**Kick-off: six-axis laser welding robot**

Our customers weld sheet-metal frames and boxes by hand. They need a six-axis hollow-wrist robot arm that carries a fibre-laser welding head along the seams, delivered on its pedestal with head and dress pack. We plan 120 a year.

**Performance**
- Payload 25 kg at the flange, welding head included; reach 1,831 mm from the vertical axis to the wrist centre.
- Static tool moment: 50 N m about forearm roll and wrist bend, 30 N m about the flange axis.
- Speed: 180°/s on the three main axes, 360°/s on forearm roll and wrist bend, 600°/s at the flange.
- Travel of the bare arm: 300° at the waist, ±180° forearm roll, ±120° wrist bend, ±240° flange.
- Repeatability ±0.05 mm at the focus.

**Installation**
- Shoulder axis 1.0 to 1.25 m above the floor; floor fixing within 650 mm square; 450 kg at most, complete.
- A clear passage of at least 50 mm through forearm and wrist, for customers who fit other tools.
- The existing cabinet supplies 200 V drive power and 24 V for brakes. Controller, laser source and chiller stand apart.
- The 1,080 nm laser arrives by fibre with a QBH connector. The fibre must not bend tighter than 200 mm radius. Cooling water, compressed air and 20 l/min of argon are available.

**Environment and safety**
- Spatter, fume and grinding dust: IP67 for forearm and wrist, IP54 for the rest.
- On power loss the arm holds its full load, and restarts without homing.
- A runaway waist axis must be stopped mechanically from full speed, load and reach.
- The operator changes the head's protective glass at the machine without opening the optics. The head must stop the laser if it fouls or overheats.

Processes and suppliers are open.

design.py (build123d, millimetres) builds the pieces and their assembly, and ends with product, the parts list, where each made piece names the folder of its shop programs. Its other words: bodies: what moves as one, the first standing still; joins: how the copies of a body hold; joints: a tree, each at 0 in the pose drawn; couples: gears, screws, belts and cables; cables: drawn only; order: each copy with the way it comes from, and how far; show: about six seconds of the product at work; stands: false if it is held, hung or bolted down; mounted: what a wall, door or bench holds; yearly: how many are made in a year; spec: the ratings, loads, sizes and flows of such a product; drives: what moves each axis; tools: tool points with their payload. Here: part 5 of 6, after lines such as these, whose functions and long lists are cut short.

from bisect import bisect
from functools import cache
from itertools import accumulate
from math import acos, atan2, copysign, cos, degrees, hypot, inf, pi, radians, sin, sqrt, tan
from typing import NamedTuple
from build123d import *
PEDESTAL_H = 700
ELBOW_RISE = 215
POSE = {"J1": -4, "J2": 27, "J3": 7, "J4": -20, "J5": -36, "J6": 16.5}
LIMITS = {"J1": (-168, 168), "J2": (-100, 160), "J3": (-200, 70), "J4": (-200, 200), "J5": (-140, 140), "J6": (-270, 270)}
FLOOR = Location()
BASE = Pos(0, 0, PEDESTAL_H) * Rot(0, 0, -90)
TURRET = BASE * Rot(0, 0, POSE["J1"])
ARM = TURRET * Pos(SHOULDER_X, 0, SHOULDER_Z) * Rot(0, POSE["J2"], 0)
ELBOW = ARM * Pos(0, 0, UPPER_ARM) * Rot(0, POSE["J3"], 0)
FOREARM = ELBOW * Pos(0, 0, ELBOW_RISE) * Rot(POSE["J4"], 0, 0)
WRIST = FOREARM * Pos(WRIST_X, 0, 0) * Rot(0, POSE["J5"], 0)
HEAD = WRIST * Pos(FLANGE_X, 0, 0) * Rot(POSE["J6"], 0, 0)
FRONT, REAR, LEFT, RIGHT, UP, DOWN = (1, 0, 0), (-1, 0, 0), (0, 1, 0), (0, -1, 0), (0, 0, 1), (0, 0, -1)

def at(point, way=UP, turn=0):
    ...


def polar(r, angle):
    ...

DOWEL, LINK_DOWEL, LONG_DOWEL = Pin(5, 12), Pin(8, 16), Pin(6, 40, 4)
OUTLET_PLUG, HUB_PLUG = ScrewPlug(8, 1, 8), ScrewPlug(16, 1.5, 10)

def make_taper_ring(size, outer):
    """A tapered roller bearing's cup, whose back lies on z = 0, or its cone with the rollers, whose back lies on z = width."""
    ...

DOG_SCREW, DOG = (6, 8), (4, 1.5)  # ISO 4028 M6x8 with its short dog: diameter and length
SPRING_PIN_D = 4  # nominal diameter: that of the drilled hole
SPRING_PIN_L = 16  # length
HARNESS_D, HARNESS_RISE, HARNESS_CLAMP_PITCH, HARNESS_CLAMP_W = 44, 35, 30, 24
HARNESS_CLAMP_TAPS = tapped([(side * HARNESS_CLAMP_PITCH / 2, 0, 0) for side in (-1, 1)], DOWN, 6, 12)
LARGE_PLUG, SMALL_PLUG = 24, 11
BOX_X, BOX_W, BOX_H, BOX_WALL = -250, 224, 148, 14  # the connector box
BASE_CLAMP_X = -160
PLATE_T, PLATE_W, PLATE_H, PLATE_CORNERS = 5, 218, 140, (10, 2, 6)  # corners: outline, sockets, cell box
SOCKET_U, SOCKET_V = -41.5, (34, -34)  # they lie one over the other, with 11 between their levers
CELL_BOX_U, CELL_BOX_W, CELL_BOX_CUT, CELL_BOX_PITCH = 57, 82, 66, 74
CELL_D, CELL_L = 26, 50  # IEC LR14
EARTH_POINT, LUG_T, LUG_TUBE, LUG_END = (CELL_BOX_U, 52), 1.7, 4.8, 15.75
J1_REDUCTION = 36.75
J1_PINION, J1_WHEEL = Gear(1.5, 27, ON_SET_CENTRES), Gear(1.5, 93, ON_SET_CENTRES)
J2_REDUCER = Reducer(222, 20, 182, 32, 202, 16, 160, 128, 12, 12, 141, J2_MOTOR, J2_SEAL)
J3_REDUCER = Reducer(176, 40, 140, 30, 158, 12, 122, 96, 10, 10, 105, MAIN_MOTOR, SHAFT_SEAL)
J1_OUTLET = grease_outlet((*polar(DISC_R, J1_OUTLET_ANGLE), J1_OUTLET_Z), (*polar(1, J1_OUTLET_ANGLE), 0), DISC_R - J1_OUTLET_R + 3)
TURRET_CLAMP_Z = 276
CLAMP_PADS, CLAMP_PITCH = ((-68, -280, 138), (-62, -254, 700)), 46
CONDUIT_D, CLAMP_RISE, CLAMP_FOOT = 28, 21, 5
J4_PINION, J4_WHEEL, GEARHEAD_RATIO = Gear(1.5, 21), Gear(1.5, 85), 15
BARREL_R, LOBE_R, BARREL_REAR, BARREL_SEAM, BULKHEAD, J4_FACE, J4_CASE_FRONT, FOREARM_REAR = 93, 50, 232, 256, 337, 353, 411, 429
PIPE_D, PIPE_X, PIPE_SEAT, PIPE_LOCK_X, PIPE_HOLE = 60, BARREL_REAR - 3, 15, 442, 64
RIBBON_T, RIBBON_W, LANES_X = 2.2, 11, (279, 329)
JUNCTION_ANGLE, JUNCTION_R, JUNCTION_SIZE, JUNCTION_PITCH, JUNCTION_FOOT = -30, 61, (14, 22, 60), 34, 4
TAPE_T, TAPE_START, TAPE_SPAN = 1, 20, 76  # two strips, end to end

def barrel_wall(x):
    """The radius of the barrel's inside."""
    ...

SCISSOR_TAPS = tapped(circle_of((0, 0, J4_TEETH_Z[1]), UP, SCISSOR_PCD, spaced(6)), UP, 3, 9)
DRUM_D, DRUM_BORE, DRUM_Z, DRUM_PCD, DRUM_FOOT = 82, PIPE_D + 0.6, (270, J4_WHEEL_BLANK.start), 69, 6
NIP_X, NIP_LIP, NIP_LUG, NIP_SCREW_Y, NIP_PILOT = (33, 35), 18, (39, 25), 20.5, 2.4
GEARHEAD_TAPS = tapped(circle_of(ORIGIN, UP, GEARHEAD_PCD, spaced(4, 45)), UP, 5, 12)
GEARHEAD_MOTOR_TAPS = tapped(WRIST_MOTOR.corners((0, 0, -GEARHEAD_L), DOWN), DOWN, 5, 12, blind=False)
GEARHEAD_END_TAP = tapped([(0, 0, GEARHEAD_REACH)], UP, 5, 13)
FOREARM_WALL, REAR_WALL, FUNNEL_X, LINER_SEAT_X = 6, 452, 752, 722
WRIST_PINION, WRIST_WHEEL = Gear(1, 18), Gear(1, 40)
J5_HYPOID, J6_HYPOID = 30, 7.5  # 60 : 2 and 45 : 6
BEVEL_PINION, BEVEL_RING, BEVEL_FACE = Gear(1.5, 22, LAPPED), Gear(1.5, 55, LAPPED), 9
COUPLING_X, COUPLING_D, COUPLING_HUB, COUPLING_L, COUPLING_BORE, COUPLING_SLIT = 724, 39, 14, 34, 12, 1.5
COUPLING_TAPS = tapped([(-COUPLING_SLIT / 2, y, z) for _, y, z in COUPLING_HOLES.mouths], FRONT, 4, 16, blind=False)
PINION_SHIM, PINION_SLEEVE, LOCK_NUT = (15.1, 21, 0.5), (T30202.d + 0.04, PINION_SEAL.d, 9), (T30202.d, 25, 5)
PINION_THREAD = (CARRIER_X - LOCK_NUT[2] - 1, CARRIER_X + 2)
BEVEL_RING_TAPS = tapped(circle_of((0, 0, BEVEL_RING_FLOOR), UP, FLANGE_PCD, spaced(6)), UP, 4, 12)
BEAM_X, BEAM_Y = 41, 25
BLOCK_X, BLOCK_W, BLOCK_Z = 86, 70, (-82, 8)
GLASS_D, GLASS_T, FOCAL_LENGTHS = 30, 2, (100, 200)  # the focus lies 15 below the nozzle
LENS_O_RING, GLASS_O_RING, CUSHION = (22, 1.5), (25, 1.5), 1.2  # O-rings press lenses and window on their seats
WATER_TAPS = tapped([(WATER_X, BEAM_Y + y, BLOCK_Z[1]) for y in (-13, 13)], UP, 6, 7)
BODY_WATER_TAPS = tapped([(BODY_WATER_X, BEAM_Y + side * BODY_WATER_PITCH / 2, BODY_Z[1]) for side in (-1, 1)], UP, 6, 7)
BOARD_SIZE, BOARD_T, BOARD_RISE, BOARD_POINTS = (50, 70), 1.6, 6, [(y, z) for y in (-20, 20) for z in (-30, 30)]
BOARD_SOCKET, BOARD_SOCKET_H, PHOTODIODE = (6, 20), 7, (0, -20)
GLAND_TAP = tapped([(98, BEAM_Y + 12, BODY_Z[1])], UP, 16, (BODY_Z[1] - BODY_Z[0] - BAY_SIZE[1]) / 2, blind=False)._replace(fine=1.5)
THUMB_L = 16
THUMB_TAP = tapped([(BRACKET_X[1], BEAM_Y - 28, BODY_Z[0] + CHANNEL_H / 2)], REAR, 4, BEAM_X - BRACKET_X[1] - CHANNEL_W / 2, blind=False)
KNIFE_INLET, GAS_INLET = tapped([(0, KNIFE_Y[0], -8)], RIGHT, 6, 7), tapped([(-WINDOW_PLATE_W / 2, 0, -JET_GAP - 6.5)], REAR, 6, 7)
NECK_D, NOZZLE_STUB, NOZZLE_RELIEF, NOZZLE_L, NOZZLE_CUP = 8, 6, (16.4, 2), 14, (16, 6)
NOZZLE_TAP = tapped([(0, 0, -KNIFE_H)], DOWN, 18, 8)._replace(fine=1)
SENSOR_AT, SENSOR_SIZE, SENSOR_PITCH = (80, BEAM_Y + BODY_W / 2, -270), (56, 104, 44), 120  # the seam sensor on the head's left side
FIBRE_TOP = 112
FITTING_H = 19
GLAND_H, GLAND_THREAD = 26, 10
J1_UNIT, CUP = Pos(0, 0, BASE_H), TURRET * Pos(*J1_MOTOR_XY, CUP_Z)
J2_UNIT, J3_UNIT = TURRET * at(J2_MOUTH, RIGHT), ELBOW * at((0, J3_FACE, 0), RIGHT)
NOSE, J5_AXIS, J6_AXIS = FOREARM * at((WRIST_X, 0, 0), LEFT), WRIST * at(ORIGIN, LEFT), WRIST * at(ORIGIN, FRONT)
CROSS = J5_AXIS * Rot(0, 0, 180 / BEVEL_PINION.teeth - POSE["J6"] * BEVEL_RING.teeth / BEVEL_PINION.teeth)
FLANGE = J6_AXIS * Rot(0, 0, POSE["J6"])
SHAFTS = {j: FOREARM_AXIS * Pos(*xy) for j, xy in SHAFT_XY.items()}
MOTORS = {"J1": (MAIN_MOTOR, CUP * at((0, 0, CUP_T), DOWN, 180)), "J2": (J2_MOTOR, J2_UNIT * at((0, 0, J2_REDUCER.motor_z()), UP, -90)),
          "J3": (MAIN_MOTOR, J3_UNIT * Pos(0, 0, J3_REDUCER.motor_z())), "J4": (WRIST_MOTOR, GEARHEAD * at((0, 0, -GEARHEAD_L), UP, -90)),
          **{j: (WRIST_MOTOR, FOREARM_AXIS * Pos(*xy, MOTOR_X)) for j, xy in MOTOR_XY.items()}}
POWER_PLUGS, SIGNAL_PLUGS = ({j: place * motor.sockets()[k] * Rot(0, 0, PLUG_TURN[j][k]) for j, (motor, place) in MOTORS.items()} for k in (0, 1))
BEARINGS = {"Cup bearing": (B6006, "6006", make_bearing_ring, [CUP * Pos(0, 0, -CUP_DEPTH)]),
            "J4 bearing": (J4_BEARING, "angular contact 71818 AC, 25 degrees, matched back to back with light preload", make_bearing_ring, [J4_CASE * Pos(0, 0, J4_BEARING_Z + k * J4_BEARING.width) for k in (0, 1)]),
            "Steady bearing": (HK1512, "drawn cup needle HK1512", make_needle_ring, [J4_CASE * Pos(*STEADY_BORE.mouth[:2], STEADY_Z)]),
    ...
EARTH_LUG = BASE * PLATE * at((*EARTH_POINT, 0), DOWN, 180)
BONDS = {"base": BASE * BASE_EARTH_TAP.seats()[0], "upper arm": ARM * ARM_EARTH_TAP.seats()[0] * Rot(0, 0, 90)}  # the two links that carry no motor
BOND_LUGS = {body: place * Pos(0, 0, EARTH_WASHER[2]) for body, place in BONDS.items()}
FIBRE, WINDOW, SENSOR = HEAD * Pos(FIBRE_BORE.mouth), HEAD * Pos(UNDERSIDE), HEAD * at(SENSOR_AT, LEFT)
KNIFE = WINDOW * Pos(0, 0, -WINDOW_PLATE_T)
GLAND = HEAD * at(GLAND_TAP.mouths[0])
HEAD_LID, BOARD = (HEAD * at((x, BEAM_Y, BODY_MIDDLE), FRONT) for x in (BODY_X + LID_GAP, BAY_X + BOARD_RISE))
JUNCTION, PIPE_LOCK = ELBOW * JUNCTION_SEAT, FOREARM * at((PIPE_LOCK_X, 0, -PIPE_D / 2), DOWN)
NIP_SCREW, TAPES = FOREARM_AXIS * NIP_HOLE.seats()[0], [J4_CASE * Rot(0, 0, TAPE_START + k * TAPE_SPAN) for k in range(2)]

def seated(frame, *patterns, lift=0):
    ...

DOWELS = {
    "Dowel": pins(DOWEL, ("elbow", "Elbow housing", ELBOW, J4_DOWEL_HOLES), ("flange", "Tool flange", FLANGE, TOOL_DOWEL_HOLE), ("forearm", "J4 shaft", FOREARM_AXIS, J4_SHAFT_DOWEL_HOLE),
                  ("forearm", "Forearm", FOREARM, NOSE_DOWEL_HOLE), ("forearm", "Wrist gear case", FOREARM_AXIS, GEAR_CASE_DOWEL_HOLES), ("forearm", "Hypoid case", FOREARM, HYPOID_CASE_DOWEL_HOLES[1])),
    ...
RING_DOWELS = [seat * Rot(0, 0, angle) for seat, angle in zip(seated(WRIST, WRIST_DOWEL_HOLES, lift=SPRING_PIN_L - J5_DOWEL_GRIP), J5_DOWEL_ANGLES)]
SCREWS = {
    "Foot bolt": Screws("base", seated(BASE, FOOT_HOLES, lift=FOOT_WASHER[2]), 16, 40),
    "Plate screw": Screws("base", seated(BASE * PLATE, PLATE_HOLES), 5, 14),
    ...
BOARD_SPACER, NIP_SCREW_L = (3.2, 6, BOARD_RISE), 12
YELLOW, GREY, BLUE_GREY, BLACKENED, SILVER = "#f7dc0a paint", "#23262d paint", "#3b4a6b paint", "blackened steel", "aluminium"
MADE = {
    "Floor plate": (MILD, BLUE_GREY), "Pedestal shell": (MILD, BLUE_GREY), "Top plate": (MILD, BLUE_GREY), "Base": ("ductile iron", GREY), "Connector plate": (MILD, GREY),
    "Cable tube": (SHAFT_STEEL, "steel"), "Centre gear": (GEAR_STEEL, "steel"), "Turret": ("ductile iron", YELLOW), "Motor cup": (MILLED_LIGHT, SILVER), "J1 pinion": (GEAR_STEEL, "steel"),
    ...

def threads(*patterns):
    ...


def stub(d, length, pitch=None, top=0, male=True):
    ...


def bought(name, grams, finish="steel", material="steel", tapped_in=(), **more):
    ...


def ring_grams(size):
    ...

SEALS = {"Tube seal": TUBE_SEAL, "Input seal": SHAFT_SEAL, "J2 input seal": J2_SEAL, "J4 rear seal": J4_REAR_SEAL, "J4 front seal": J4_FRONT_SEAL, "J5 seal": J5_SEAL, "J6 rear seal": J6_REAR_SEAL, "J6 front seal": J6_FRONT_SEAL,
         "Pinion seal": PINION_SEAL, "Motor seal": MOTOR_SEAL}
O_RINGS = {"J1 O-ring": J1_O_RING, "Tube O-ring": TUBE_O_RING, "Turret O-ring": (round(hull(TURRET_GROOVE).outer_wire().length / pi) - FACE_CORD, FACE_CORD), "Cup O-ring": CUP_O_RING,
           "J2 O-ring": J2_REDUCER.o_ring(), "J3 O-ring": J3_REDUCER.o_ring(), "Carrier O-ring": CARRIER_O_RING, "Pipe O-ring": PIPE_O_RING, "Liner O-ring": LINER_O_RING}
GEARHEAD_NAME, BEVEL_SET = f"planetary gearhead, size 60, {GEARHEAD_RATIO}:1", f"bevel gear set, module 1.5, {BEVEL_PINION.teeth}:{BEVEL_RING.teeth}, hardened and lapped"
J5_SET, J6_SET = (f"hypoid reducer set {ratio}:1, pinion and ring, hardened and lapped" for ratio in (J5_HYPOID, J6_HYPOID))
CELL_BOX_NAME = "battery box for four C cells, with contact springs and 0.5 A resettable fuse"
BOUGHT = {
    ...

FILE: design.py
    "Gearhead case": bought(GEARHEAD_NAME, 700, tapped_in=[GEARHEAD_TAPS, GEARHEAD_MOTOR_TAPS]), "Gearhead output": bought(GEARHEAD_NAME, 250, tapped_in=[GEARHEAD_END_TAP]), "Gearhead sun": bought(GEARHEAD_NAME, 100),
    **{f"{j} hypoid pinion": bought(sold_as, 150, threads=stub(LOCK_NUT[0], PINION_THREAD[1] - PINION_THREAD[0], 1, PINION_THREAD[1])) for j, sold_as in zip(SHAFTS, (J5_SET, J6_SET))},
    "J5 hypoid ring": bought(J5_SET, 380), "J6 hypoid ring": bought(J6_SET, 420),
    "Bevel pinion": bought(BEVEL_SET, 250), "Bevel ring": bought(BEVEL_SET, 600, tapped_in=[BEVEL_RING_TAPS]),
    **{f"{name} {side} ring": bought(f"bearing {kind}, {size.name()}", round(ring_grams(size) * (1 + more * (make is make_taper_ring))))
       for name, (size, kind, make, _) in BEARINGS.items() for side, more in (("outer", -0.3), ("inner", 0.3))},
    **{name: bought(f"shaft seal DIN 3760 A {size.name()}", ring_grams(size) // 2, "black rubber", "rubber NBR") for name, size in SEALS.items()},
    **{name: bought(f"O-ring {d:g} x {cord}", round(d * cord ** 2 / 300), "black rubber", "rubber NBR") for name, (d, cord) in O_RINGS.items()},
    **{name: bought(f"O-ring {d} x {cord}", 0.3, "black rubber", "rubber FKM") for name, (d, cord) in (("Lens O-ring", LENS_O_RING), ("Glass O-ring", GLASS_O_RING))},
    **{name: bought(f"taper screw plug DIN906 M{size.d}x{size.pitch}", grams, BLACKENED, threads=stub(size.d, size.length, size.pitch)) for name, size, grams in (("Outlet plug", OUTLET_PLUG, 2.5), ("Hub plug", HUB_PLUG, 12))},
    **{name: bought("stainless taper screw plug DIN906 M8x1", 2.5, material="stainless steel 316", threads=stub(OUTLET_PLUG.d, OUTLET_PLUG.length, OUTLET_PLUG.pitch)) for name in ("Cross way plug", "Water plug")},
    "Pipe lock screw": bought("dog-point set screw ISO 4028 M6x8", 1, BLACKENED, threads=stub(DOG_SCREW[0], DOG_SCREW[1] - DOG[1], top=DOG_SCREW[1] - DOG[1])),
    "Nip screw": bought("thread-forming screw for plastics 3 x 12", 0.6, "zinc steel", threads=stub(3, NIP_SCREW_L, -1.34)),
    "Cable junction": bought("keyed round-to-flat cable connector with flat-cable clamp, 24 contacts, 250 V 9 A", 30, "black plastic", "PA6-GF30"),
    "Glide tape": bought("self-adhesive glide tape 50 x 1, PTFE film on acrylic foam", 4, "white plastic", "foam"),
    **{name: {"bought": f"{s.standard} M{s.d}x{s.length}", "finish": BLACKENED} for name, s in SCREWS.items()},
    "Foot washer": {"bought": "ISO7089 M16"}, "Cup washer": {"bought": "ISO7089 M8"}, **{name: {"bought": "ISO2338 {}x{}".format(*rows[0][0])} for name, rows in DOWELS.items() if not rows[0][0].thread},
    "Long dowel": bought("pull dowel ISO 8735 A {} x {}, with M{} thread".format(*LONG_DOWEL), 8),
    "Ring dowel": bought(f"slotted spring pin ISO 8752 {SPRING_PIN_D} x {SPRING_PIN_L}, heavy duty, 11.24 kN", 0.933, "oiled spring steel", "spring steel"),
    "Shoulder washer": {"bought": "ISO7089 M12"}, "Elbow washer": {"bought": "ISO7089 M10"}, "Earth nut": {"bought": "ISO4032 M5"}, "Earth lug": bought("bare ring terminal 4 mm2, M5", 1.5, "tin", "copper"),
    "Earth washer": bought("serrated lock washer 5.3 x 10 x 0.6, DIN 6798 A", 0.3, "zinc steel"), "Seal track": bought("hardened and ground seal sleeve 60 x 65 x 9", 35),
    "Pinion shim": bought("shim ring 15 x 21 x 0.5, DIN 988", 0.7), "Cross shaft shim": bought("shim ring 20 x 28 x 1, DIN 988", 2.4), "Lid shim": bought("shim ring 28 x 35 x 0.5, DIN 988", 1.4),
    "Key": bought("parallel key DIN 6885 A 4 x 4 x 16", 2), "Cross shaft key": bought("parallel key DIN 6885 A 5 x 5 x 32", 6),
    "Pinion washer": bought("large washer 3.2 x 12 x 1", 1), "Shaft washer": bought("large washer 4.3 x 16 x 1.5", 2), "Scissor washer": bought("large washer 3.2 x 9 x 0.8", 0.4),
    "Scissor bush": bought("steel-sleeved rubber bush 3.1 x 7 x 4.1, 90 Shore A", 0.4, "black rubber", "rubber NBR"),
    "Coupling": bought("single-disc servo coupling 39 x 34, clamp hubs bored 12, 10 Nm", 85, SILVER, "aluminium 7075-T6", [COUPLING_TAPS]),
    "Lock nut": bought("self-locking slotted shaft nut M15x1, 25 x 5", 10, threads=stub(LOCK_NUT[0], LOCK_NUT[2], 1, LOCK_NUT[2], male=False)),
    "Pinion sleeve": bought("hardened and ground seal sleeve 15 x 22 x 9", 14), "Board spacer": bought("spacer sleeve 3.2 x 6 x 6", 1, "white plastic", "PA6"),
    "Thumb screw": bought("knurled thumb screw DIN 464 M4x16", 8, threads=stub(THUMB_TAP.d, THUMB_L)),
    "Pipe wiper": bought("push-in wiper grommet for a 64 mm hole and a 60 mm pipe", 5, "black rubber", "rubber NBR"),
    "Harness clamp": bought("hinged harness clamp for a 44 mm bundle, with rubber insert", 90, "black plastic", "PA6-GF30", [HARNESS_CLAMP_TAPS]),
    "Grease nipple": bought("grease nipple M6, DIN 71412 A", 3, "zinc steel", threads=stub(6, 5.5)),
    "Grommet": bought("split strain-relief grommet for a 34 mm hole and a 22 mm bundle", 12, "black rubber", "rubber EPDM"), "Conduit clamp": bought("strain-relief holder for 28 mm corrugated conduit", 35, "black plastic", "PA6"),
    "Power socket": bought("heavy-duty socket, size 16 B, 400 V, 9 contacts of 40 A and 18 of 10 A, with earth", 260, "grey paint", "aluminium A380"),
    "Signal socket": bought("heavy-duty socket, size 16 B, 72 contacts of 10 A", 230, "grey paint", "aluminium A380"),
    "Cell box": bought(CELL_BOX_NAME, 90, "black plastic", "ABS"), "Cell lid": bought(CELL_BOX_NAME, 25, "black plastic", "ABS"), "Cell": bought("cell LR14 1.5 V", 68),
    "Main power plug": bought("keyed angled motor plug, 6 contacts, 630 V 30 A", 45, "black plastic", "PA6"), "Wrist power plug": bought("keyed angled motor plug, 6 contacts, 250 V 9 A", 8, "black plastic", "PA6"),
    "Encoder plug": bought("keyed angled encoder plug, 10 contacts", 8, "black plastic", "PA6"),
    **{f"{job} lens": bought(f"fused-silica lens 25 mm, f {f}, coated for 1080 nm", 4, "clear", "glass") for job, f in zip(("Collimating", "Focusing"), FOCAL_LENGTHS)},
    "Cover glass": bought("protective window 30 x 2, coated for 1080 nm", 3, "clear", "glass"), "Fixed glass": bought("protective window 20 x 2, coated for 1080 nm", 1.4, "clear", "glass"), "Scatter window": bought("fused-silica window 8 x 2", 0.2, "clear", "glass"),
    "Fibre socket": bought("QBH fibre receiver with plug", 420, "black paint", "stainless steel 304"),
    "Hose fitting": bought("push-in fitting M6 for 6 mm hose, 10 bar", 11, "#2b5fd0 plastic", "brass C360", threads=stub(6, 5)),

    "Head gland": bought("cable gland M16", 9, "black plastic", "PA6", threads=stub(16, GLAND_THREAD, GLAND_TAP.fine)), "Seam sensor": bought("laser seam sensor 24 V 5 W", 450, "white paint", "aluminium 6061-T6"),
}
CUT_THREADS = {"Air knife": {"threads": threads(NOZZLE_TAP)}, "Nozzle": {"threads": stub(NOZZLE_TAP.d, NOZZLE_STUB - NOZZLE_RELIEF[1], NOZZLE_TAP.fine, -NOZZLE_RELIEF[1])}}


def many(name, count=None):
    """The copies of a piece; a screw's count is known."""
    return [f"{name}-{k + 1}" for k in range(count or len(SCREWS[name].places))]


def one(*names, copy=1):
    return [f"{name}-{copy}" for name in names]


MOTOR_COPY = {"J1": ("Main motor", 1), "J2": ("J2 motor", 1), "J3": ("Main motor", 2), "J4": ("Wrist motor", 1), "J5": ("Wrist motor", 2), "J6": ("Wrist motor", 3)}


def motor(joint, *parts):
    name, copy = MOTOR_COPY[joint]
    return [f"{name} {part}-{copy}" for part in parts or ("stator", "brake", "encoder", "rotor")]


def plugs(joint):
    k = int(joint[1])
    return [f"Main power plug-{k}" if k <= 3 else f"Wrist power plug-{k - 3}", f"Encoder plug-{k}"]


def fixed(*joints):
    return [copy for j in joints for copy in motor(j, "stator", "brake", "encoder") + plugs(j)]


def bearing(name, copy=1):
    return one(f"{name} outer ring", f"{name} inner ring", copy=copy)


def shaft_parts(k, joint):
    return [*one("Wrist wheel", "Drive shaft", "Key", "Shaft washer", "Shaft bearing inner ring", "Coupling", "Pinion shim", "Pinion sleeve", "Lock nut", copy=k), f"{joint} hypoid pinion-1",
            *many("Pinion bearing inner ring", 4)[2 * k - 2:2 * k]]


PINNED = [(f"{name}-{k}", body, f"{piece}-1", place) for name, rows in DOWELS.items() for k, (_, body, piece, place) in enumerate(rows, 1)]
RING_PINS = many("Ring dowel", len(RING_DOWELS))
SCISSOR_BUSHES, SCISSOR_WASHERS = (many(name, len(SCISSOR_TAPS.mouths)) for name in ("Scissor bush", "Scissor washer"))
SHOULDER_WASHERS, ELBOW_WASHERS = many("Shoulder washer", J2_REDUCER.bolts), many("Elbow washer", J3_REDUCER.bolts)
BODIES = {
    "base": one("Base"),
    "turret": [*one("Turret", "J1 reducer carrier", "Tube seal", "Motor cup", "Cup O-ring", "Input seal", "Cup bearing outer ring", "J2 reducer case", "J2 O-ring", "J2 input seal", "Motor cover", "Grommet", "Grease nipple"),
               *one("Turret O-ring", "Outlet plug"), "Harness clamp-2", *many("Cup washer", 4), *fixed("J1", "J2")],
    "J1 centre gear": one("Centre gear", "J1 reducer input"),
    "J1 rotor": [*motor("J1", "rotor"), *one("J1 pinion", "Cup bearing inner ring")],
    "J2 rotor": [*motor("J2", "rotor"), "J2 reducer input-1"],
    "upper arm": [*one("Upper arm", "J2 reducer carrier", "J3 reducer carrier", "Shoulder cap", "Elbow cap"), *many("Conduit clamp", 2), "Grommet-2", "Grommet-3",
                  *many("Carrier O-ring", 2), *many("Hub plug", 2), *SHOULDER_WASHERS, *ELBOW_WASHERS, "Earth lug-3", "Earth washer-2"],
    "elbow": [*one("Elbow housing", "J3 reducer case", "J3 O-ring", "Elbow cover", "J3 motor cover", "Gearhead case", "J4 gear case", "J4 retainer", "J4 rear seal", "J4 front seal"),
              *one("Steady bearing outer ring", "Pipe wiper", "Motor seal", "Cable junction"), *many("Glide tape", 2), *many("J4 bearing outer ring", 2), "Input seal-2", "Grommet-4", "Grease nipple-2", "Grease nipple-3", "Outlet plug-2", *fixed("J3", "J4")],
    "J3 rotor": [*motor("J3", "rotor"), "J3 reducer input-1"],
    "J4 pinion": one("J4 pinion", "Gearhead output", "Steady bearing inner ring"),
    "J4 rotor": [*motor("J4", "rotor"), "Gearhead sun-1"],
    "forearm": [*one("Forearm", "J4 shaft", "J4 ring gear", "Side cover", "Liner", "Motor plate", "Wrist gear case", "Hypoid case", "Pinion carrier", "Gear lid", "J5 seal", "Nose shim", "J5 bearing outer ring"),
                *one("J4 scissor gear", "J4 pipe", "Carrier gasket", "Lid bearing outer ring", "Lid shim"), *SCISSOR_BUSHES, *SCISSOR_WASHERS, *many("Pinion seal", 2), "Grease nipple-6",
                *one("Cable drum", "Nip screw", "Pipe lock screw", "Pipe O-ring", "Liner O-ring"), *many("Motor seal", 3)[1:],
                *many("J4 bearing inner ring", 2), *many("Shaft bearing outer ring", 2), *many("Pinion bearing outer ring", 4), "Grease nipple-4", *fixed("J5", "J6")],
    **{f"{j} shaft": shaft_parts(k, j) for k, j in enumerate(SHAFTS, 1)},
    **{f"{j} rotor": motor(j, "rotor") + one("Wrist pinion", "Pinion washer", copy=k) for k, j in enumerate(SHAFTS, 1)},
    "wrist": [*one("Wrist housing", "J5 hypoid ring", "J5 bearing inner ring", "J6 retainer", "J6 rear seal", "J6 front seal", "J6 bearing outer ring", "J5 shim", "Seal track"),
              "Cross shaft bearing outer ring-1", "Outlet plug-3", "Bevel shim-1", *RING_PINS],
    "cross shaft": one("Cross shaft", "J6 hypoid ring", "J6 shim", "Bevel pinion", "Cross shaft bearing inner ring", "Lid bearing inner ring", "Cross shaft key", "Cross shaft shim"),
    "flange": [*one("Tool flange", "Bevel ring", "Wrist sleeve", "J6 bearing inner ring", "Head bracket", "Collimator block", "Beam column", "Head body", "Head lid", "Cover glass", "Nozzle", "Air knife", "Fibre socket",
                    "Head gland", "Monitor board", "Seam sensor", "Collimating lens", "Focusing lens", "Glass O-ring", "Window drawer", "Window plate", "Thumb screw", "Cross way plug"),
               *one("Water plug", "Glass ring", "Scatter window", "Fixed glass", "Lid gasket"), *many("Lens O-ring", 2), *many("Hose fitting", 6), *many("Board spacer", 4)],
}


def world(frame, *point):
    return [round(v, 3) for v in (frame * Pos(*point)).position]


def toward(frame, way):
    return [round(v, 6) for v in (frame * Pos(way)).position - frame.position]


def hinge(name, on, moves, place, z=0):
    travel = {"range": [end - POSE[name] for end in LIMITS[name]]} if name in LIMITS else {}
    return {"name": name, "type": "hinge", "on": on, "moves": moves, "at": world(place, 0, 0, z), "axis": toward(place, UP), **travel}


def couple(follows, drive, ratio, follower, driver, unit=False):
    return {"follows": follows, "drive": drive, "ratio": ratio, "between": [follower, driver], **({"unit": True} if unit else {})}


def ratio(pinion, wheel):
    return wheel.teeth / pinion.teeth


# By axis: the motor's rated torque (N m), the whole ratio, the gearing's efficiency and the top speed (degrees a second). A motor's peak is 2.5 times its rating;
# the controller holds it to what the reducer bears. Each brake holds over 1.5 times the worst torque of weight and payload.
GEARING = {"J1": (6.4, (J1_REDUCTION - 1) * ratio(J1_PINION, J1_WHEEL), 0.8, 210), "J2": (12, J2_REDUCER.ratio, 0.8, 210), "J3": (6.4, J3_REDUCER.ratio, 0.8, 265),
           "J4": (1.27, GEARHEAD_RATIO * ratio(J4_PINION, J4_WHEEL), 0.9, 420), "J5": (1.27, J5_HYPOID * ratio(WRIST_PINION, WRIST_WHEEL), 0.7, 420),
           "J6": (1.27, J6_HYPOID * ratio(WRIST_PINION, WRIST_WHEEL) * ratio(BEVEL_PINION, BEVEL_RING), 0.75, 720)}


def put(copies, frame=None, way=UP, travel=40):
    """A step of the assembly: the copies come from a way in a frame."""
    return {"put": copies, **({"from": toward(frame, way), "travel": travel} if frame else {})}


def led(copies, frame, *moves):
    """A step along several straight moves, from the place outward."""
    return {"put": copies, "path": [toward(frame, move) for move in moves]}


def drive_in(*names):
    """Screws go in along their own axes; those that point the same way, in one step."""
    steps = {}
    for name in names:
        for copy, place in zip(many(name), SCREWS[name].places):
            steps.setdefault((name, *(round(v, 3) + 0 for v in toward(place, UP))), put([], place, UP, SCREWS[name].length + 2))["put"].append(copy)
    return list(steps.values())


def pin_in(piece, name="Dowel"):
    """Presses a piece's dowels in."""
    rows = [(pin, place) for pin, _, host, place in PINNED if host == f"{piece}-1" and pin.startswith(name)]
    return put([pin for pin, _ in rows], rows[0][1], UP, DOWELS[name][0][0].length + 10)


def plug_in(*joints):
    return [put([copy], place[j], UP, 9) for j in joints for copy, place in zip(plugs(j), (POWER_PLUGS, SIGNAL_PLUGS))]


def reducer(joint):
    return one(*(f"{joint} reducer {part}" for part in ("case", "carrier", "input")))


def group(name, *steps):
    return {"group": name, "steps": list(steps)}


def reducer_steps(joint, unit, seal):
    return [group(f"{joint} reducer", put(reducer(joint)), put([f"{joint} O-ring-1"], unit, DOWN), put([f"Carrier O-ring-{int(joint[1]) - 1}"], unit, UP, 10),
                  pin_in(f"{joint} reducer carrier", "Link dowel")),
            put([f"@{joint} reducer"], unit, UP, 70), *drive_in(f"{joint} case bolt"),
            put([seal], unit, DOWN, 20), put(motor(joint), unit, DOWN, 260), *drive_in(f"{joint} motor screw", f"{joint} input bolt")]


def wrist_motor_group(k, j):
    return group(f"{j} motor", put(motor(j)), put([f"Motor seal-{k + 1}"], FOREARM, FRONT, 30), put([f"Wrist pinion-{k}"], FOREARM, FRONT, 15), put([f"Pinion washer-{k}"], FOREARM, FRONT, 5), *drive_in(f"{j} pinion screw"))


def hypoid_pinion_steps(k, j):
    """The pinion goes into the carrier from the front; its nut sets the preload."""
    return [put(bearing("Pinion bearing", 2 * k), FOREARM, FRONT, 20), put([f"Pinion shim-{k}"], FOREARM, FRONT, 5), put([f"{j} hypoid pinion-1"], FOREARM, FRONT, 90),
            put(bearing("Pinion bearing", 2 * k - 1), FOREARM, REAR, 50), put([f"Pinion sleeve-{k}"], FOREARM, REAR, 35), put([f"Pinion seal-{k}"], FOREARM, REAR, 35), put([f"Lock nut-{k}"], FOREARM, REAR, 25)]


def bond_steps(k, body, screw):
    return [put([f"Earth washer-{k}"], BONDS[body], UP, 5), put([f"Earth lug-{k + 1}"], BONDS[body], UP, 5), *drive_in(screw)]


def drive_shaft_steps(k, j):
    return [put(bearing("Shaft bearing", k), FOREARM, REAR), put([f"Drive shaft-{k}"], FOREARM, FRONT, 55), put([f"Key-{k}"], SHAFTS[j], FRONT, 4), put([f"Wrist wheel-{k}"], FOREARM, REAR, 30),
            put([f"Shaft washer-{k}"], FOREARM, REAR, 10), *drive_in(f"{j} wheel screw")]


# The harness is one piece. It is drawn through the J1 tube and clamped as soon as the turret stands, and is led on through each link as that is mounted.
# Then come its plugs, the split grommets, the covers and the J4 pipe. The grease goes in last, and each axis is mastered with the pin gauge
ORDER = [
    put(one("Floor plate")), put(one("Pedestal shell"), FLOOR), put(one("Pedestal shell", copy=2), FLOOR), put(one("Top plate"), FLOOR), pin_in("Top plate", "Link dowel"),
    # J1
    group("J1 reducer", put(reducer("J1")), put(one("J1 O-ring"), BASE, DOWN, 15)),
    group("cable tube", put(one("Cable tube")), put(one("Tube O-ring"), BASE, UP, 120)),
    group("base", put(one("Base")), put(["@J1 reducer"], BASE), *drive_in("J1 case bolt"), put(["@cable tube"], BASE, DOWN, 270), *drive_in("Tube screw"), put(["Grease nipple-5"], BASE, LEFT, 10),
          *bond_steps(1, "base", "Base earth screw"), put(one("Stop pin"), BASE, UP, 85), *drive_in("Stop pin screw")),
    put(["@base"], BASE), put(many("Foot washer", 4), BASE, UP, 10), *drive_in("Foot bolt"),
    put(one("Centre gear"), TURRET, UP, 60), *drive_in("Centre gear screw"),
    group("turret", put(one("Turret")), pin_in("Turret", "Link dowel"), put(one("Tube seal", "Turret O-ring"), TURRET, DOWN, 20), put(one("Cup O-ring"), TURRET, UP, 10), put(one("Outlet plug"), TURRET, J1_OUTLET[1].way, 12)),
    put(["@turret"], TURRET, UP, 50), *drive_in("Turret bolt"),
    put(one("Harness clamp"), BASE, REAR, 110), *drive_in("Base clamp screw"), put(["Harness clamp-2"], TURRET, UP, 120), *drive_in("Turret clamp screw"),
    group("connector plate", put(one("Connector plate")), *drive_in("Earth screw"), put(one("Earth lug"), BASE, FRONT, 12), put(one("Earth nut"), BASE, FRONT, 12)),
    put(["@connector plate"], BASE, REAR), *drive_in("Plate screw"), put(one("Power socket", "Signal socket"), BASE, REAR), *drive_in("Socket screw"),
    put(one("Cell box"), BASE, REAR, 60), put(many("Cell", 4), BASE, REAR, 60), put(one("Cell lid"), BASE, REAR), *drive_in("Cell lid screw"),
    group("J1 pinion", put(one("J1 pinion")), put(bearing("Cup bearing"), CUP, UP, 65)),
    group("J1 drive", put(one("Motor cup")), put(one("Input seal"), CUP, DOWN, 30), put(["@J1 pinion"], CUP, DOWN, 65),
          put(motor("J1"), CUP, UP, 50), *drive_in("J1 motor screw", "J1 pinion bolt")),
    led(["@J1 drive"], TURRET, (0, 0, 135), (0, 250, 0)), put(many("Cup washer", 4), CUP, UP, 10), *drive_in("Cup bolt"), *plug_in("J1"),
    # J2 and the upper arm
    *reducer_steps("J2", J2_UNIT, "J2 input seal-1"), *plug_in("J2"), put(one("Grease nipple"), TURRET, UP, 10),
    group("upper arm", put(one("Upper arm")), put(many("Conduit clamp", 2), ARM, RIGHT), *drive_in("Clamp screw")),
    put(["@upper arm"], ARM, RIGHT), put(SHOULDER_WASHERS, ARM, RIGHT, 10), *drive_in("Shoulder bolt"), *bond_steps(2, "upper arm", "Arm earth screw"),
    # J3 and J4
    group("elbow", put(one("Elbow housing")), *reducer_steps("J3", J3_UNIT, "Input seal-2"), put(["Grease nipple-2"], ELBOW, REAR, 10), put(one("J4 rear seal"), ELBOW, FRONT, 15), pin_in("Elbow housing"),
          *drive_in("Elbow blanking screw"), *(led([tape], place, (*polar(-40, TAPE_SPAN / 2), 0), (0, 0, -110)) for tape, place in zip(many("Glide tape", 2), TAPES)),
          led(one("Cable junction"), ELBOW, (-5, 0, 0), (0, -45, 40), (-110, 0, 0)), *drive_in("Junction screw")),
    put(["@elbow"], ELBOW, LEFT), put(ELBOW_WASHERS, ARM, RIGHT, 10), *drive_in("Elbow bolt"), put(many("Hub plug", 2), ARM, RIGHT, 15), *plug_in("J3"),
    group("J4 motor", put(motor("J4")), put(one("Motor seal"), ELBOW, FRONT, 30)),
    group("J4 drive", put(one("Gearhead case", "Gearhead output", "Gearhead sun")), put(["@J4 motor"], ELBOW, REAR), *drive_in("J4 motor screw"), *plug_in("J4")),
    led(["@J4 drive"], ELBOW, (-37, 0, 0), (0, 0, 80), (-130, 0, 0)), *drive_in("Gearhead screw"), put(one("J4 pinion"), ELBOW, FRONT, 35), *drive_in("J4 pinion screw"),
    group("J4 retainer", put(one("J4 retainer")), put(one("J4 front seal"), ELBOW, FRONT, 20)),
    group("J4 ring gear", put(one("J4 ring gear")), put(one("J4 scissor gear"), ELBOW, FRONT, 20), put(SCISSOR_BUSHES, ELBOW, FRONT, 15), put(SCISSOR_WASHERS, ELBOW, FRONT, 15), *drive_in("Scissor screw")),
    group("J4 gear case", put(one("J4 gear case")), put(bearing("Steady bearing"), ELBOW, REAR), put(bearing("J4 bearing"), ELBOW, FRONT), put(bearing("J4 bearing", 2), ELBOW, FRONT),
          put(one("J4 shaft"), ELBOW, FRONT, 60), put(["@J4 ring gear"], ELBOW, REAR), *drive_in("Ring gear screw"), put(["@J4 retainer"], ELBOW, FRONT), *drive_in("J4 retainer screw"), pin_in("J4 shaft"),
          put(["Grease nipple-3"], ELBOW, LEFT, 10), put(["Outlet plug-2"], ELBOW, DOWN, 12)),
    put(["@J4 gear case"], ELBOW, FRONT, 50), *drive_in("J4 case screw"),
    # J6 and the wrist
    group("cross shaft", put(one("Bevel pinion")), put(one("Cross shaft shim"), CROSS, UP, 85), put(bearing("Cross shaft bearing"), CROSS, UP, 85), put(one("Cross shaft key"), CROSS, FRONT, 5),
          put(one("Cross shaft"), CROSS, UP, 70)),
    group("flange", put(one("Tool flange")), put(one("Wrist sleeve"), FLANGE, DOWN, 20), pin_in("Tool flange"), put(bearing("J6 bearing"), FLANGE, DOWN, 90), put(one("Bevel ring"), FLANGE, DOWN, 90), *drive_in("Flange screw")),
    group("J6 retainer", put(one("J6 retainer")), put(one("J6 front seal"), FLANGE, UP, 15)),
    group("wrist", put(one("Wrist housing")), put(["@cross shaft"], CROSS, UP, 55), put(one("Bevel shim"), FLANGE, UP, 15),
          put(["@flange"], FLANGE, UP, 95), put(["@J6 retainer"], FLANGE), *drive_in("J6 retainer screw"), put(one("J6 rear seal"), FLANGE, DOWN, 15),
          put(one("Seal track"), J5_AXIS, UP, 80), put(["Outlet plug-3"], WRIST, DOWN, 12)),
    # J5 and the forearm
    *(wrist_motor_group(k, j) for k, j in enumerate(SHAFTS, 1)),
    group("wrist drives", put(one("Wrist gear case")), *(step for k, j in enumerate(SHAFTS, 1) for step in drive_shaft_steps(k, j)), pin_in("Wrist gear case"), put(one("Motor plate"), FOREARM, REAR),
          *drive_in("Motor plate screw"), put(["@J5 motor"], FOREARM, REAR), put(["@J6 motor"], FOREARM, REAR), *drive_in("Wrist motor screw", "Gear case plug"), put(["Grease nipple-6"], FOREARM, FRONT, 10)),
    group("pinion carrier", put(one("Pinion carrier")), *(step for k, j in enumerate(SHAFTS, 1) for step in hypoid_pinion_steps(k, j))),
    group("hypoid case", put(one("Hypoid case")), pin_in("Hypoid case")),
    group("gear lid", put(one("Gear lid")), put(one("Lid shim"), FOREARM, RIGHT, 15), put(["Grease nipple-4"], FOREARM, LEFT, 10)),
    group("liner", put(one("Liner")), put(one("Pipe O-ring"), FOREARM, REAR, 15), put(one("Liner O-ring"), FOREARM, FRONT, 15)),
    group("forearm", put(one("Forearm")), put(["@liner"], FOREARM, FRONT, 320), *drive_in("Liner screw", "Large blanking screw", "Small blanking screw"), pin_in("Forearm"),
          put(one("J5 seal"), FOREARM, LEFT, 30), put(one("Nose shim"), FOREARM, LEFT, 20), put(bearing("J5 bearing"), FOREARM, LEFT, 20), put(["@hypoid case"], FOREARM, LEFT), *drive_in("Nose screw"),
          put(["@wrist"], FOREARM, RIGHT, 80), put(RING_PINS, FOREARM, LEFT, 25), put(one("J5 shim"), FOREARM, LEFT, 60), put(one("J5 hypoid ring"), FOREARM, LEFT, 60), *drive_in("J5 ring screw"),
          put(["@pinion carrier"], FOREARM, REAR, 45), *drive_in("Carrier screw"), put(one("J6 shim"), FOREARM, LEFT, 30), put(one("J6 hypoid ring"), FOREARM, LEFT, 35), *drive_in("J6 ring screw"),
          put(bearing("Lid bearing"), FOREARM, LEFT, 15), put(["@gear lid"], FOREARM, LEFT), *drive_in("Gear lid screw"), put(many("Coupling", 2), FOREARM, REAR, 20),
          led(["@wrist drives"], FOREARM, (-COUPLING_HUB - 1, 0, 0), (0, 80, 0)), pin_in("Wrist gear case", "Long dowel"), *drive_in("Gear case screw", "J5 coupling screw", "J6 coupling screw"),
          put(one("Carrier gasket"), FOREARM, LEFT, 55)),
    put(["@forearm"], ELBOW, FRONT), *drive_in("Forearm bolt"),
    group("cable drum", put(one("Cable drum")), put(one("Nip screw"), NIP_SCREW, UP, 14)), put(["@cable drum"], ELBOW, REAR, 110), *drive_in("Drum screw"), *plug_in("J5", "J6"),
    # Grommets, covers and the pipe
    put(one("Grommet"), TURRET, RIGHT, 20), put(["Grommet-2", "Grommet-3"], ARM, LEFT, 15), put(["Grommet-4"], ELBOW, LEFT, 20),
    put(one("Side cover"), FOREARM, LEFT, 60), *drive_in("Side cover screw"), put(one("Motor cover"), TURRET, LEFT, 280), *drive_in("Motor cover screw"),
    group("elbow cover", put(one("Elbow cover")), put(one("Pipe wiper"), ELBOW, FRONT, 10)),
    put(["@elbow cover"], ELBOW, UP, 190), *drive_in("Elbow cover screw"), put(one("J4 pipe"), ELBOW, REAR, 280), put(one("Pipe lock screw"), PIPE_LOCK, UP, 45),
    put(one("J3 motor cover"), ELBOW, LEFT, 170), *drive_in("J3 cover screw"),
    put(one("Shoulder cap", "Elbow cap"), ARM, RIGHT, 60), *drive_in("Cap screw"),
    # The welding head is closed on a clean bench, and then goes on its bracket.
    put(one("Head bracket"), HEAD, FRONT), *drive_in("Bracket screw"),
    group("collimator", put(one("Collimator block")), put(one("Water plug"), HEAD, LEFT, 12), put(many("Hose fitting", 2), HEAD, UP, 10), put(one("Fibre socket"), HEAD), *drive_in("Fibre socket screw"),
          put(one("Collimating lens"), HEAD, DOWN), put(["Lens O-ring-1"], HEAD, DOWN), put(one("Beam column"), HEAD, DOWN)),
    group("drawer", put(one("Window drawer")), put(one("Glass O-ring"), HEAD, UP, 10), put(one("Cover glass"), HEAD, UP, 10), put(one("Glass ring"), HEAD, UP, 10)),
    group("air knife", put(one("Air knife")), put(["Hose fitting-3"], HEAD, RIGHT, 10), put(["Hose fitting-4"], HEAD, REAR, 10)),
    group("head", put(one("Head body")), put(one("Cross way plug"), HEAD, LEFT, 12), put(many("Hose fitting", 6)[4:], HEAD, UP, 10), put(one("Fixed glass"), HEAD, DOWN), put(one("Window plate"), HEAD, DOWN), *drive_in("Window plate screw"),
          put(["@air knife"], HEAD, DOWN), *drive_in("Air knife screw"), put(one("Nozzle"), HEAD, DOWN, 20), put(["@drawer"], HEAD, RIGHT, 80), put(one("Thumb screw"), HEAD, REAR, 16),
          put(one("Scatter window"), HEAD, FRONT, 60), put(many("Board spacer", 4), HEAD, FRONT, 60), put(one("Monitor board"), HEAD, FRONT, 60), *drive_in("Board screw"), put(one("Head gland"), HEAD, UP, 15),
          put(one("Lid gasket"), HEAD, FRONT), put(one("Head lid"), HEAD, FRONT), *drive_in("Head lid screw"), put(one("Seam sensor"), HEAD, LEFT), *drive_in("Sensor screw"),
          put(one("Focusing lens"), HEAD), put(["Lens O-ring-2"], HEAD), put(["@collimator"], HEAD), *drive_in("Column screw")),
    put(["@head"], HEAD, FRONT), *drive_in("Block screw", "Head body screw"),
]

PRESSED = [
    ("Tube seal-1", "Turret-1"), ("Input seal-1", "Motor cup-1"), ("J2 input seal-1", "Turret-1"), ("Input seal-2", "Elbow housing-1"), ("J4 rear seal-1", "Elbow housing-1"), ("J4 front seal-1", "J4 retainer-1"),
    ("J5 seal-1", "Forearm-1"), ("J6 rear seal-1", "Wrist housing-1"), ("J6 front seal-1", "J6 retainer-1"), ("Liner-1", "Forearm-1"),
    ("Cup bearing inner ring-1", "J1 pinion-1"), *((pin, piece) for pin, _, piece, _ in PINNED), *((pin, "Wrist housing-1") for pin in RING_PINS), ("Pipe wiper-1", "Elbow cover-1"),
    ("J4 pinion-1", "Gearhead output-1"), ("Steady bearing outer ring-1", "J4 gear case-1"), ("Pinion seal-1", "Pinion carrier-1"), ("Pinion seal-2", "Pinion carrier-1"),
    ("Cross shaft-1", "Bevel pinion-1"), ("Cross shaft bearing inner ring-1", "Bevel pinion-1"), ("Lid bearing inner ring-1", "Bevel pinion-1"),
    ("Grommet-1", "Turret-1"), ("Grommet-2", "Upper arm-1"), ("Grommet-3", "Upper arm-1"), ("Grommet-4", "Elbow housing-1"),
    ("Shaft bearing outer ring-1", "Wrist gear case-1"), ("Shaft bearing outer ring-2", "Wrist gear case-1"), ("Shaft bearing inner ring-1", "Drive shaft-1"), ("Shaft bearing inner ring-2", "Drive shaft-2"),
    *zip(many("Motor seal", 3), many("Wrist motor stator", 3)),
    *(pair for j in MOTORS for pair in zip(plugs(j), motor(j, "stator", "encoder"))),  # the plugs are pushed on and locked by their rings
]

# Electrics. The controller stands in a cabinet of its own; its stop button drops the drives' contactors and the brake supply, and the brakes close by their springs.
#   Power socket: six three-phase servo amplifier outputs, 200 V, fused and monitored in the cabinet; peak 29 A for J2 and 25 A for J1 and J3 on the 40 A contacts,
#   7 A for J4 to J6 on the 10 A ones, for under a second. Across J4, the junction hands J5 and J6 on to flat cables: six cores of 0.5 mm2, or three screened pairs.
#   Brake rail: 24 V 4 A from the controller's brake outputs, two cores in each motor's power cable.
#   Earth: one core in each of those cables, which bonds the link that carries its motor, and leads from the power socket to the plate's stud, the base and the upper arm.
#   Signal socket: 5 V 1 A and a serial pair for each of the six encoders, and the cells' 6 V, which keeps their counts while the power is off.
#   Dress pack, from the laser source: the fibre, flow and return of the cooling water for collimator and focusing lens, the air hose, and 24 V, fused at 0.5 A, with signals for the monitor board and the seam sensor.
#   The monitor board holds the laser's interlock line high only while heat and scattered light are in bounds; a fault or a broken wire lets it drop, and the laser stops.
#   The pale hose carries the shield gas. At the head the 6 mm hoses lie in black spatter sleeves.
FRAMES = {"base": BASE, "turret": TURRET, "upper arm": ARM, "elbow": ELBOW, "forearm": FOREARM, "flange": HEAD}
POWER_D, ENCODER_D = {j: 9 if size.plug == LARGE_PLUG else 6 for j, (size, _) in MOTORS.items()}, 5
# Where the power and the encoder cable of each motor lie in the bundle.
LAY = {"J1": ((-17, 4), (-14, -9)), "J2": ((17, 4), (14, -9)), "J3": ((0, 0), polar(7.6, 90)), "J4": (polar(7.8, 141), polar(7.6, 39)), "J5": (polar(7.8, 193), polar(7.6, 244)), "J6": (polar(7.8, 347), polar(7.6, 296))}
EARTH_D, EARTH_LAY, SLEEVE_OD = 3, polar(9.4, 64.5), 24  # the upper arm's earth lead; the braided sleeves over the two loops
# The bundle's way: body, point and heading. Its loops are long enough to wrap the hubs at the ends of the ranges: 670 between the grommets at J2, 790 at J3.
# Between the two clamps of J1 it hangs in a loop in the pedestal and rises 700 on the axis: 1.5 m take the twist, 110 degrees a metre, and no bend is under 70.
LOOP_R, LOOP_Z, CLAMP_BEND = 80, -440, 70
CLAMP_MOUTH = (BASE_CLAMP_X + HARNESS_CLAMP_W / 2, BOX_H - BOX_WALL - HARNESS_RISE)
J1_LOOP = [((CLAMP_MOUTH[0] - HARNESS_CLAMP_W, CLAMP_MOUTH[1]), 0), (CLAMP_MOUTH, 0),  # x and z, and the heading's angle
           *(((CLAMP_MOUTH[0] + CLAMP_BEND * sin(radians(a)), CLAMP_MOUTH[1] - CLAMP_BEND * (1 - cos(radians(a)))), -a) for a in (45, 90)),
           *(((-LOOP_R - LOOP_R * cos(radians(a)), LOOP_Z - LOOP_R * sin(radians(a))), a - 90) for a in range(0, 181, 45))]
THROUGH_J1 = [("base", (0, 0, 136), UP), *(("turret", (0, 0, TURRET_CLAMP_Z + side * HARNESS_CLAMP_W / 2), UP) for side in (-1, 1))]
TO_GABLE = [("turret", (-24, -14, 345), (-0.8, -0.1, 1)), ("turret", (-72, -4, 378), (-1, -0.2, 0.4)), ("turret", (-100, -36, 385), RIGHT)]
J2_LOOP = [("turret", (-100, -60, 385), RIGHT), ("turret", (-150, -104, 385), (-1, -0.1, 0.1)), ("turret", (-232, -106, 472), UP), ("turret", (-132, -98, 579), (1, 0.1, 0.25)),
           ("upper arm", (-55, -84, 180), (1, 0, 0.3)), ("upper arm", (-4, -122, 186), RIGHT)]
IN_ARM = [("upper arm", (-4, -150, 186), RIGHT), ("upper arm", (-30, -200, 250), (-0.4, 0, 1)), ("upper arm", (-80, -205, 430), UP), ("upper arm", (-62, -185, 615), (0.2, 0, 1)), ("upper arm", (-45, -132, 676), LEFT)]
J3_LOOP = [("upper arm", (-45, -104, 676), LEFT), ("upper arm", (5, -66, 708), (1, 0.1, 0.9)),
           ("elbow", (165, -12, -20), (1, 0.6, 0.65)), ("elbow", (255, 52, 34), (1, 0.4, 0.5)), ("elbow", (335, 92, 72), (1, 0.7, 0.6)), ("elbow", (330, 128, 135), (-1, 0.2, 0.6)),
           ("elbow", (250, 122, 118), (-1, -0.1, -0.7)), ("elbow", (190, 108, 62), (-1, -0.3, -0.7)), ("elbow", (160, 64, 45), RIGHT)]
THROUGH_ARM = [*TO_GABLE, *J2_LOOP, *IN_ARM, *J3_LOOP, ("elbow", (160, 40, 45), RIGHT)]
TO_ARM_BOND = [*TO_GABLE, *J2_LOOP, IN_ARM[0]], [(-14, -186, 176), (-32, -194, 135), (-22, -180, 75), (-26, -158, 38)]
# From the bundle to each motor's power plug and encoder plug.
BRANCHES = {"J1": ([(-34, -22, 335), (-62, -20, 372), (-105, -8, 392)], [(-28, -22, 345), (-45, -18, 410), (-80, -12, 465)]), "J2": ([(45, 5, 325)], [(22, 25, 330), (18, 120, 340), (20, 165, 356)]),
            "J3": ([(132, 6, 54), (92, 18, 42), (65, 42, 24)], [(135, 16, 48), (95, 20, 37), (68, 42, 18), (66, 100, -6), (60, 150, 18)]),
            "J4": ([(150, 10, 72)], [(138, 5, 52), (118, -8, 84)]),
            "J5": ([(470, 52, 3.1), (474, 94, 3.1), (494, 112, 3.1), (514, 113, 4)], [(466, 50, 10), (457, 88, 19)]),
            "J6": ([(470, 52, -3.1), (474, 94, -3.4), (496, 114, -12)], [(466, 50, -14), (457, 90, -37)])}
# The four cables of J5 and J6 rise on the left of the J4 motor to the junction, and go on flat, 11 x 2.2, side by side: up the barrel's wall, through a U of 18 mm radius
# (8 thicknesses) and round the drum. Over J4's range the U rolls from 29 to 171 degrees, and 0.8 to 1.5 turns lie on the drum. From the drum's clamp on they lie still, two on two.
RIBBONS = {("J5", 0): (1, 1), ("J5", 1): (1, 0), ("J6", 0): (-1, 1), ("J6", 1): (-1, 0)}  # by lane from the front: their side and layer in the slot
U_ANGLE = 100  # where the U stands at J4's zero
# The dress pack comes over the floor from behind, and runs outside the arm. While it and the head are fitted, the cell's own limits keep the axes within what they allow.
LOWER_CLAMP, UPPER_CLAMP = ([("upper arm", (x, y - CLAMP_RISE, z + end), UP) for end in (-18, 18)] for x, y, z in CLAMP_PADS)
GAS_D, TIE_D = 6, 2.5
# Ties hold the gas hose to the conduit: body, point and heading, and the side on which the hose lies.
TIES = [("upper arm", (-65, -301, 49), UP, -60), ("upper arm", (-70, -302, 203), UP, -45), ("elbow", (222, -177, 55), (1, 0.55, 0.3), -125), ("elbow", (311, -130, 85), (1, 0.45, 0.3), -125),
        ("flange", (-220, -40, -50), (1, -0.3, -0.75), -105)]
TIED_CONDUIT, TIED_GAS = ([(body, world(at(point, heading, side), off, 0, 0), heading) for body, point, heading, side in TIES] for off in (0, (CONDUIT_D + GAS_D) / 2))
DRESS_PACK = [("base", (-520, 60, 14 - PEDESTAL_H), FRONT), ("base", (-370, 60, -500), UP), ("base", (-370, 40, 20)), ("base", (-290, -130, 190)), ("base", (-110, -262, 255)),
              TIED_CONDUIT[0], *LOWER_CLAMP, TIED_CONDUIT[1], ("upper arm", (-84, -312, 390)), *UPPER_CLAMP,
              ("upper arm", (-15, -272, 815)), ("upper arm", (96, -245, 856)), *TIED_CONDUIT[2:4], ("elbow", (521, -78, 106)), ("elbow", (736, -62, 108)), TIED_CONDUIT[4],
              ("flange", (-151, -62, -92)), ("flange", (-55, -93, -118)), ("flange", (40, -122, -74)), ("flange", (150, -128, 40)), ("flange", (172, -100, 140)), ("flange", (110, -35, 208)),
              ("flange", (BEAM_X, BEAM_Y, BLOCK_Z[1] + FIBRE_TOP), DOWN)]
GAS_LINE = [("base", (-520, 40, 3.5 - PEDESTAL_H), FRONT), ("base", (-390, 45, -500), UP), ("base", (-388, 30, 20)), ("base", (-300, -146, 190)), ("base", (-112, -280, 255)),
            TIED_GAS[0], ("upper arm", (-50, -325, 138)), TIED_GAS[1], ("upper arm", (-3, -328, 422)), ("upper arm", (89, -306, 635)), ("upper arm", (160, -262, 785)), *TIED_GAS[2:4],
            ("elbow", (582, -76, 88)), TIED_GAS[4], ("flange", (-151, -62, -92))]  # here it enters the conduit
BREAK_OUT = (72, 5, 180)  # where the head's leads leave the conduit
HEAD_LEADS = [(8, [(90, 35, 130), (95, 70, 110), (80, 108, 128), (52, 116, 98), (62, 70, 80)], seated(HEAD, WATER_TAPS)[1], FITTING_H),
              (8, [(72, -20, 106), (80, -62, 10), (98, -80, -60), (104, -32, -105), (104, 41, -105), (102, 70, -60), (122, 50, 20), (108, 20, 72)], seated(HEAD, WATER_TAPS)[0], FITTING_H),
              (8, [(62, -15, 103), (50, -55, 18), (50, -66, -85), (50, -45, -180), (45, -68, -280), (41, -74, -340)], seated(KNIFE, KNIFE_INLET)[0], FITTING_H),
              (8, [(68, -16, 104), (66, -42, 15), (64, -34, -85)], seated(HEAD, BODY_WATER_TAPS)[0], FITTING_H),
              (8, [(92, 42, 140), (84, 66, 70), (76, 74, 0), (66, 70, -85)], seated(HEAD, BODY_WATER_TAPS)[1], FITTING_H),
              (10, [(108, 32, 140), (106, 42, 80), (102, 60, 25), (100, 88, -40), (98, 80, -115)], GLAND, GLAND_H),
              (10, [(98, -5, 106), (104, -38, 5), (102, -10, -66), (100, 50, -76), (97, 92, -140)], SENSOR * at((17, -SENSOR_SIZE[1] / 2, 12), RIGHT), 0)]
# The cores of the head's signal cable go on through the gland to the board's socket.
BOARD_LEAD = [*(("flange", world(GLAND, 0, 0, z), toward(GLAND, DOWN)) for z in (GLAND_H, -GLAND_THREAD - 12)), ("flange", world(BOARD, *BOARD_SOCKET, BOARD_T + BOARD_SOCKET_H), toward(BOARD, DOWN))]


def stations(rows, lay=(0, 0)):
    """Rows of body, point and perhaps heading, shifted to a cable's place in the bundle."""
    return [(body, world(FRAMES[body] * at(point, heading[0]), *lay, 0), toward(FRAMES[body], Vector(heading[0]).normalized())) if heading else (body, world(FRAMES[body], *point), None) for body, point, *heading in rows]


def cable(d, points, finish="black rubber"):
    """A point without a heading takes it from its neighbours."""
    chords = [(Vector(b[1]) - Vector(a[1])).normalized() for a, b in zip(points, points[1:])]
    headings = [a + b for a, b in zip(chords[:1] + chords, chords + chords[-1:])]
    return {"d": d, "finish": finish, "through": [[body, point, given or list(free.normalized())] for (body, point, given), free in zip(points, headings)]}


def tie(body, point, heading, side):
    ring = FRAMES[body] * at(point, heading, side) * Pos(GAS_D / 2, 0)
    return cable(TIE_D, [(body, world(ring, *polar((CONDUIT_D + GAS_D + TIE_D) / 2, a), 0), toward(ring, (*polar(1, a + 90), 0))) for a in range(0, 361, 60)], "white plastic")


def round_j4(body, x, r, angle, way):
    y, z = polar(r, angle)
    return body, (x, y, z + ELBOW_RISE * (body == "elbow")), (0, *polar(way, angle + 90))


def to_junction(ribbon):
    k, (side, layer) = list(RIBBONS).index(ribbon), RIBBONS[ribbon]
    return [*stations([("elbow", (184 + 4 * k, 14, 50 + k)), ("elbow", (210 + 7 * k, 36, 96)), ("elbow", (229 + 6 * k, 35, 157 + k), (1, 0, 1.2))]),
            ("elbow", world(JUNCTION, (layer - 0.5) * JUNCTION_SIZE[0] / 2, side * JUNCTION_SIZE[1] / 4, -JUNCTION_SIZE[2]), toward(JUNCTION, UP))]

def through_j4(ribbon):
    k, (side, layer) = list(RIBBONS).index(ribbon), RIBBONS[ribbon]
    x = LANES_X[1] - (k + 0.5) * (LANES_X[1] - LANES_X[0]) / len(RIBBONS)
    outer, (first, second) = barrel_wall(x) - TAPE_T - RIBBON_T / 2, (DRUM_D / 2 + turn * RIBBON_T for turn in (0.5, 1.5))
    u, bend = U_ANGLE + POSE["J4"] * second / (second + outer), (outer - second) / 2
    apex = Vector(polar(second + bend, u)) + Vector(polar(bend, u + 90))
    slot = (PIPE_D / 2 + (layer + 0.6) * RIBBON_T, side * (RIBBON_W + 0.2) / 2)
    return [("elbow", world(JUNCTION, 4, JUNCTION_SIZE[1] / 2, x - BULKHEAD), toward(JUNCTION, LEFT)),
            *stations([*(round_j4("elbow", x, outer, angle, 1) for angle in (TAPE_START, (TAPE_START + u) / 2, u)), ("elbow", (x, apex.X, ELBOW_RISE + apex.Y), (0, *polar(-1, u))),
                       round_j4("elbow", x, second, u, -1), *(round_j4("forearm", x, second if angle > 360 else first, angle, -1) for angle in (*range(420, 104, -45), 41)),
                       ("forearm", (x, sum(NIP_X) / 2, NIP_LIP), DOWN), *(("forearm", (end, *slot), FRONT) for end in (x + RIBBON_W, DRUM_Z[1], REAR_WALL))])]


def from_socket(kind, lay):
    loop = [Plane((x, 0, z), x_dir=LEFT, z_dir=(cos(radians(a)), 0, sin(radians(a)))).location for (x, z), a in J1_LOOP]
    return [*stations([("base", (BOX_X + 17, SOCKET_U, BOX_H / 2 - SOCKET_V[kind]), FRONT)], lay), *(("base", world(BASE * place, *lay, 0), toward(BASE * place, UP)) for place in loop), *stations(THROUGH_J1, lay)]


def motor_cables(joint, kind):
    """kind: 0 for power and brake, 1 for the encoder."""
    lay, plug, size = LAY[joint][kind], (POWER_PLUGS, SIGNAL_PLUGS)[kind][joint], (MOTORS[joint][0].plug, SMALL_PLUG)[kind]
    body, d = ("turret", "elbow", "forearm")[(int(joint[1]) - 1) // 2], (POWER_D[joint], ENCODER_D)[kind]
    trunk = from_socket(kind, lay) + stations(THROUGH_ARM * (body != "turret"), lay)
    branch = [*stations([(body, point) for point in BRANCHES[joint][kind]]), (body, world(plug, 0, size, 0.55 * size), toward(plug, RIGHT))]
    if body == "forearm":
        return [cable(d, trunk + to_junction((joint, kind))), cable(RIBBON_T, through_j4((joint, kind)) + branch)]
    return [cable(d, trunk + branch)]


def plate_lead(d, start, via, socket, along, finish):
    """A lead behind the connector plate, from a fitting to a place along a socket."""
    return cable(d, [start, *stations([*(("base", point) for point in via), ("base", (BOX_X + 17, SOCKET_U + along, BOX_H / 2 - SOCKET_V[socket]), REAR)])], finish)


def lug_end(body, lug, way):
    return body, world(lug, LUG_END, 0, LUG_TUBE / 2), toward(lug, way)


CELL_LEAD = plate_lead(4, *stations([("base", (BOX_X + CELL_L - PLATE_T, CELL_BOX_U, BOX_H / 2), FRONT)]), [(BOX_X + 68, 44, 84), (BOX_X + 48, 12, 112)], 1, 34, "red plastic")
EARTH_LEADS = [plate_lead(EARTH_D, lug_end("base", EARTH_LUG, FRONT), [(BOX_X + 36, 18, 24)], 0, 34, "green plastic"),
               plate_lead(EARTH_D, lug_end("base", BOND_LUGS["base"], FRONT), [(-70, 14, 128), (-88, 42, 96), (-170, 20, 48)], 0, 28, "green plastic"),
               cable(EARTH_D, [*from_socket(0, EARTH_LAY), *stations(TO_ARM_BOND[0], EARTH_LAY), *stations([("upper arm", point) for point in TO_ARM_BOND[1]]),
                               lug_end("upper arm", BOND_LUGS["upper arm"], REAR)], "green plastic")]
GAS_FITTING = seated(KNIFE, GAS_INLET)[0]
GAS_LEAD = [*stations([("flange", point) for point in (BREAK_OUT, (50, -12, 103), (34, -42, 18), (28, -48, -85), (5, -36, -200), (-22, -4, -295), (-30, 20, -356))]),
            ("flange", world(GAS_FITTING, 0, 0, FITTING_H), toward(GAS_FITTING, DOWN))]

CABLES = [*(part for joint in MOTORS for kind in (0, 1) for part in motor_cables(joint, kind)), CELL_LEAD, *EARTH_LEADS, *(cable(SLEEVE_OD, stations(loop), "black fabric") for loop in (J2_LOOP, J3_LOOP)),
          cable(5, BOARD_LEAD, "grey plastic"), cable(CONDUIT_D, stations(DRESS_PACK)), cable(GAS_D, stations(GAS_LINE), "white plastic"), cable(GAS_D, GAS_LEAD, "white plastic"), *(tie(*row) for row in TIES),
          *(cable(d, stations([("flange", point) for point in (BREAK_OUT, *way)]) + [("flange", world(end, 0, 0, rise), toward(end, DOWN))]) for d, way, end, rise in HEAD_LEADS)]

product = {
    "name": "Six-axis laser welding robot",
    "yearly": 120,
    "pieces": {**{name: {"folder": name.lower().replace(" ", "_"), "material": material, "finish": finish, **CUT_THREADS.get(name, {})} for name, (material, finish) in MADE.items()}, **BOUGHT},
    "bodies": {body: copies + [copy for name, s in SCREWS.items() if s.body == body for copy in many(name)] + [pin for pin, on, *_ in PINNED if on == body] for body, copies in BODIES.items()},
    "joins": [*([shell, plate, "weld"] for shell in many("Pedestal shell", 2) for plate in one("Floor plate", "Top plate")), [*many("Pedestal shell", 2), "weld"],  # MAG, all round
              [*one("Wrist sleeve", "Tool flange"), "glue"], [*one("Carrier gasket", "Pinion carrier"), "glue"],
              [*one("Scatter window", "Head body"), "glue"], [*one("Fixed glass", "Head body"), "glue"], *([tape, "Elbow housing-1", "glue"] for tape in many("Glide tape", 2)), *([*pair, "press"] for pair in PRESSED),
              *([f"Coupling-{k}", shaft, "clamp"] for k, j in enumerate(SHAFTS, 1) for shaft in (f"Drive shaft-{k}", f"{j} hypoid pinion-1"))],
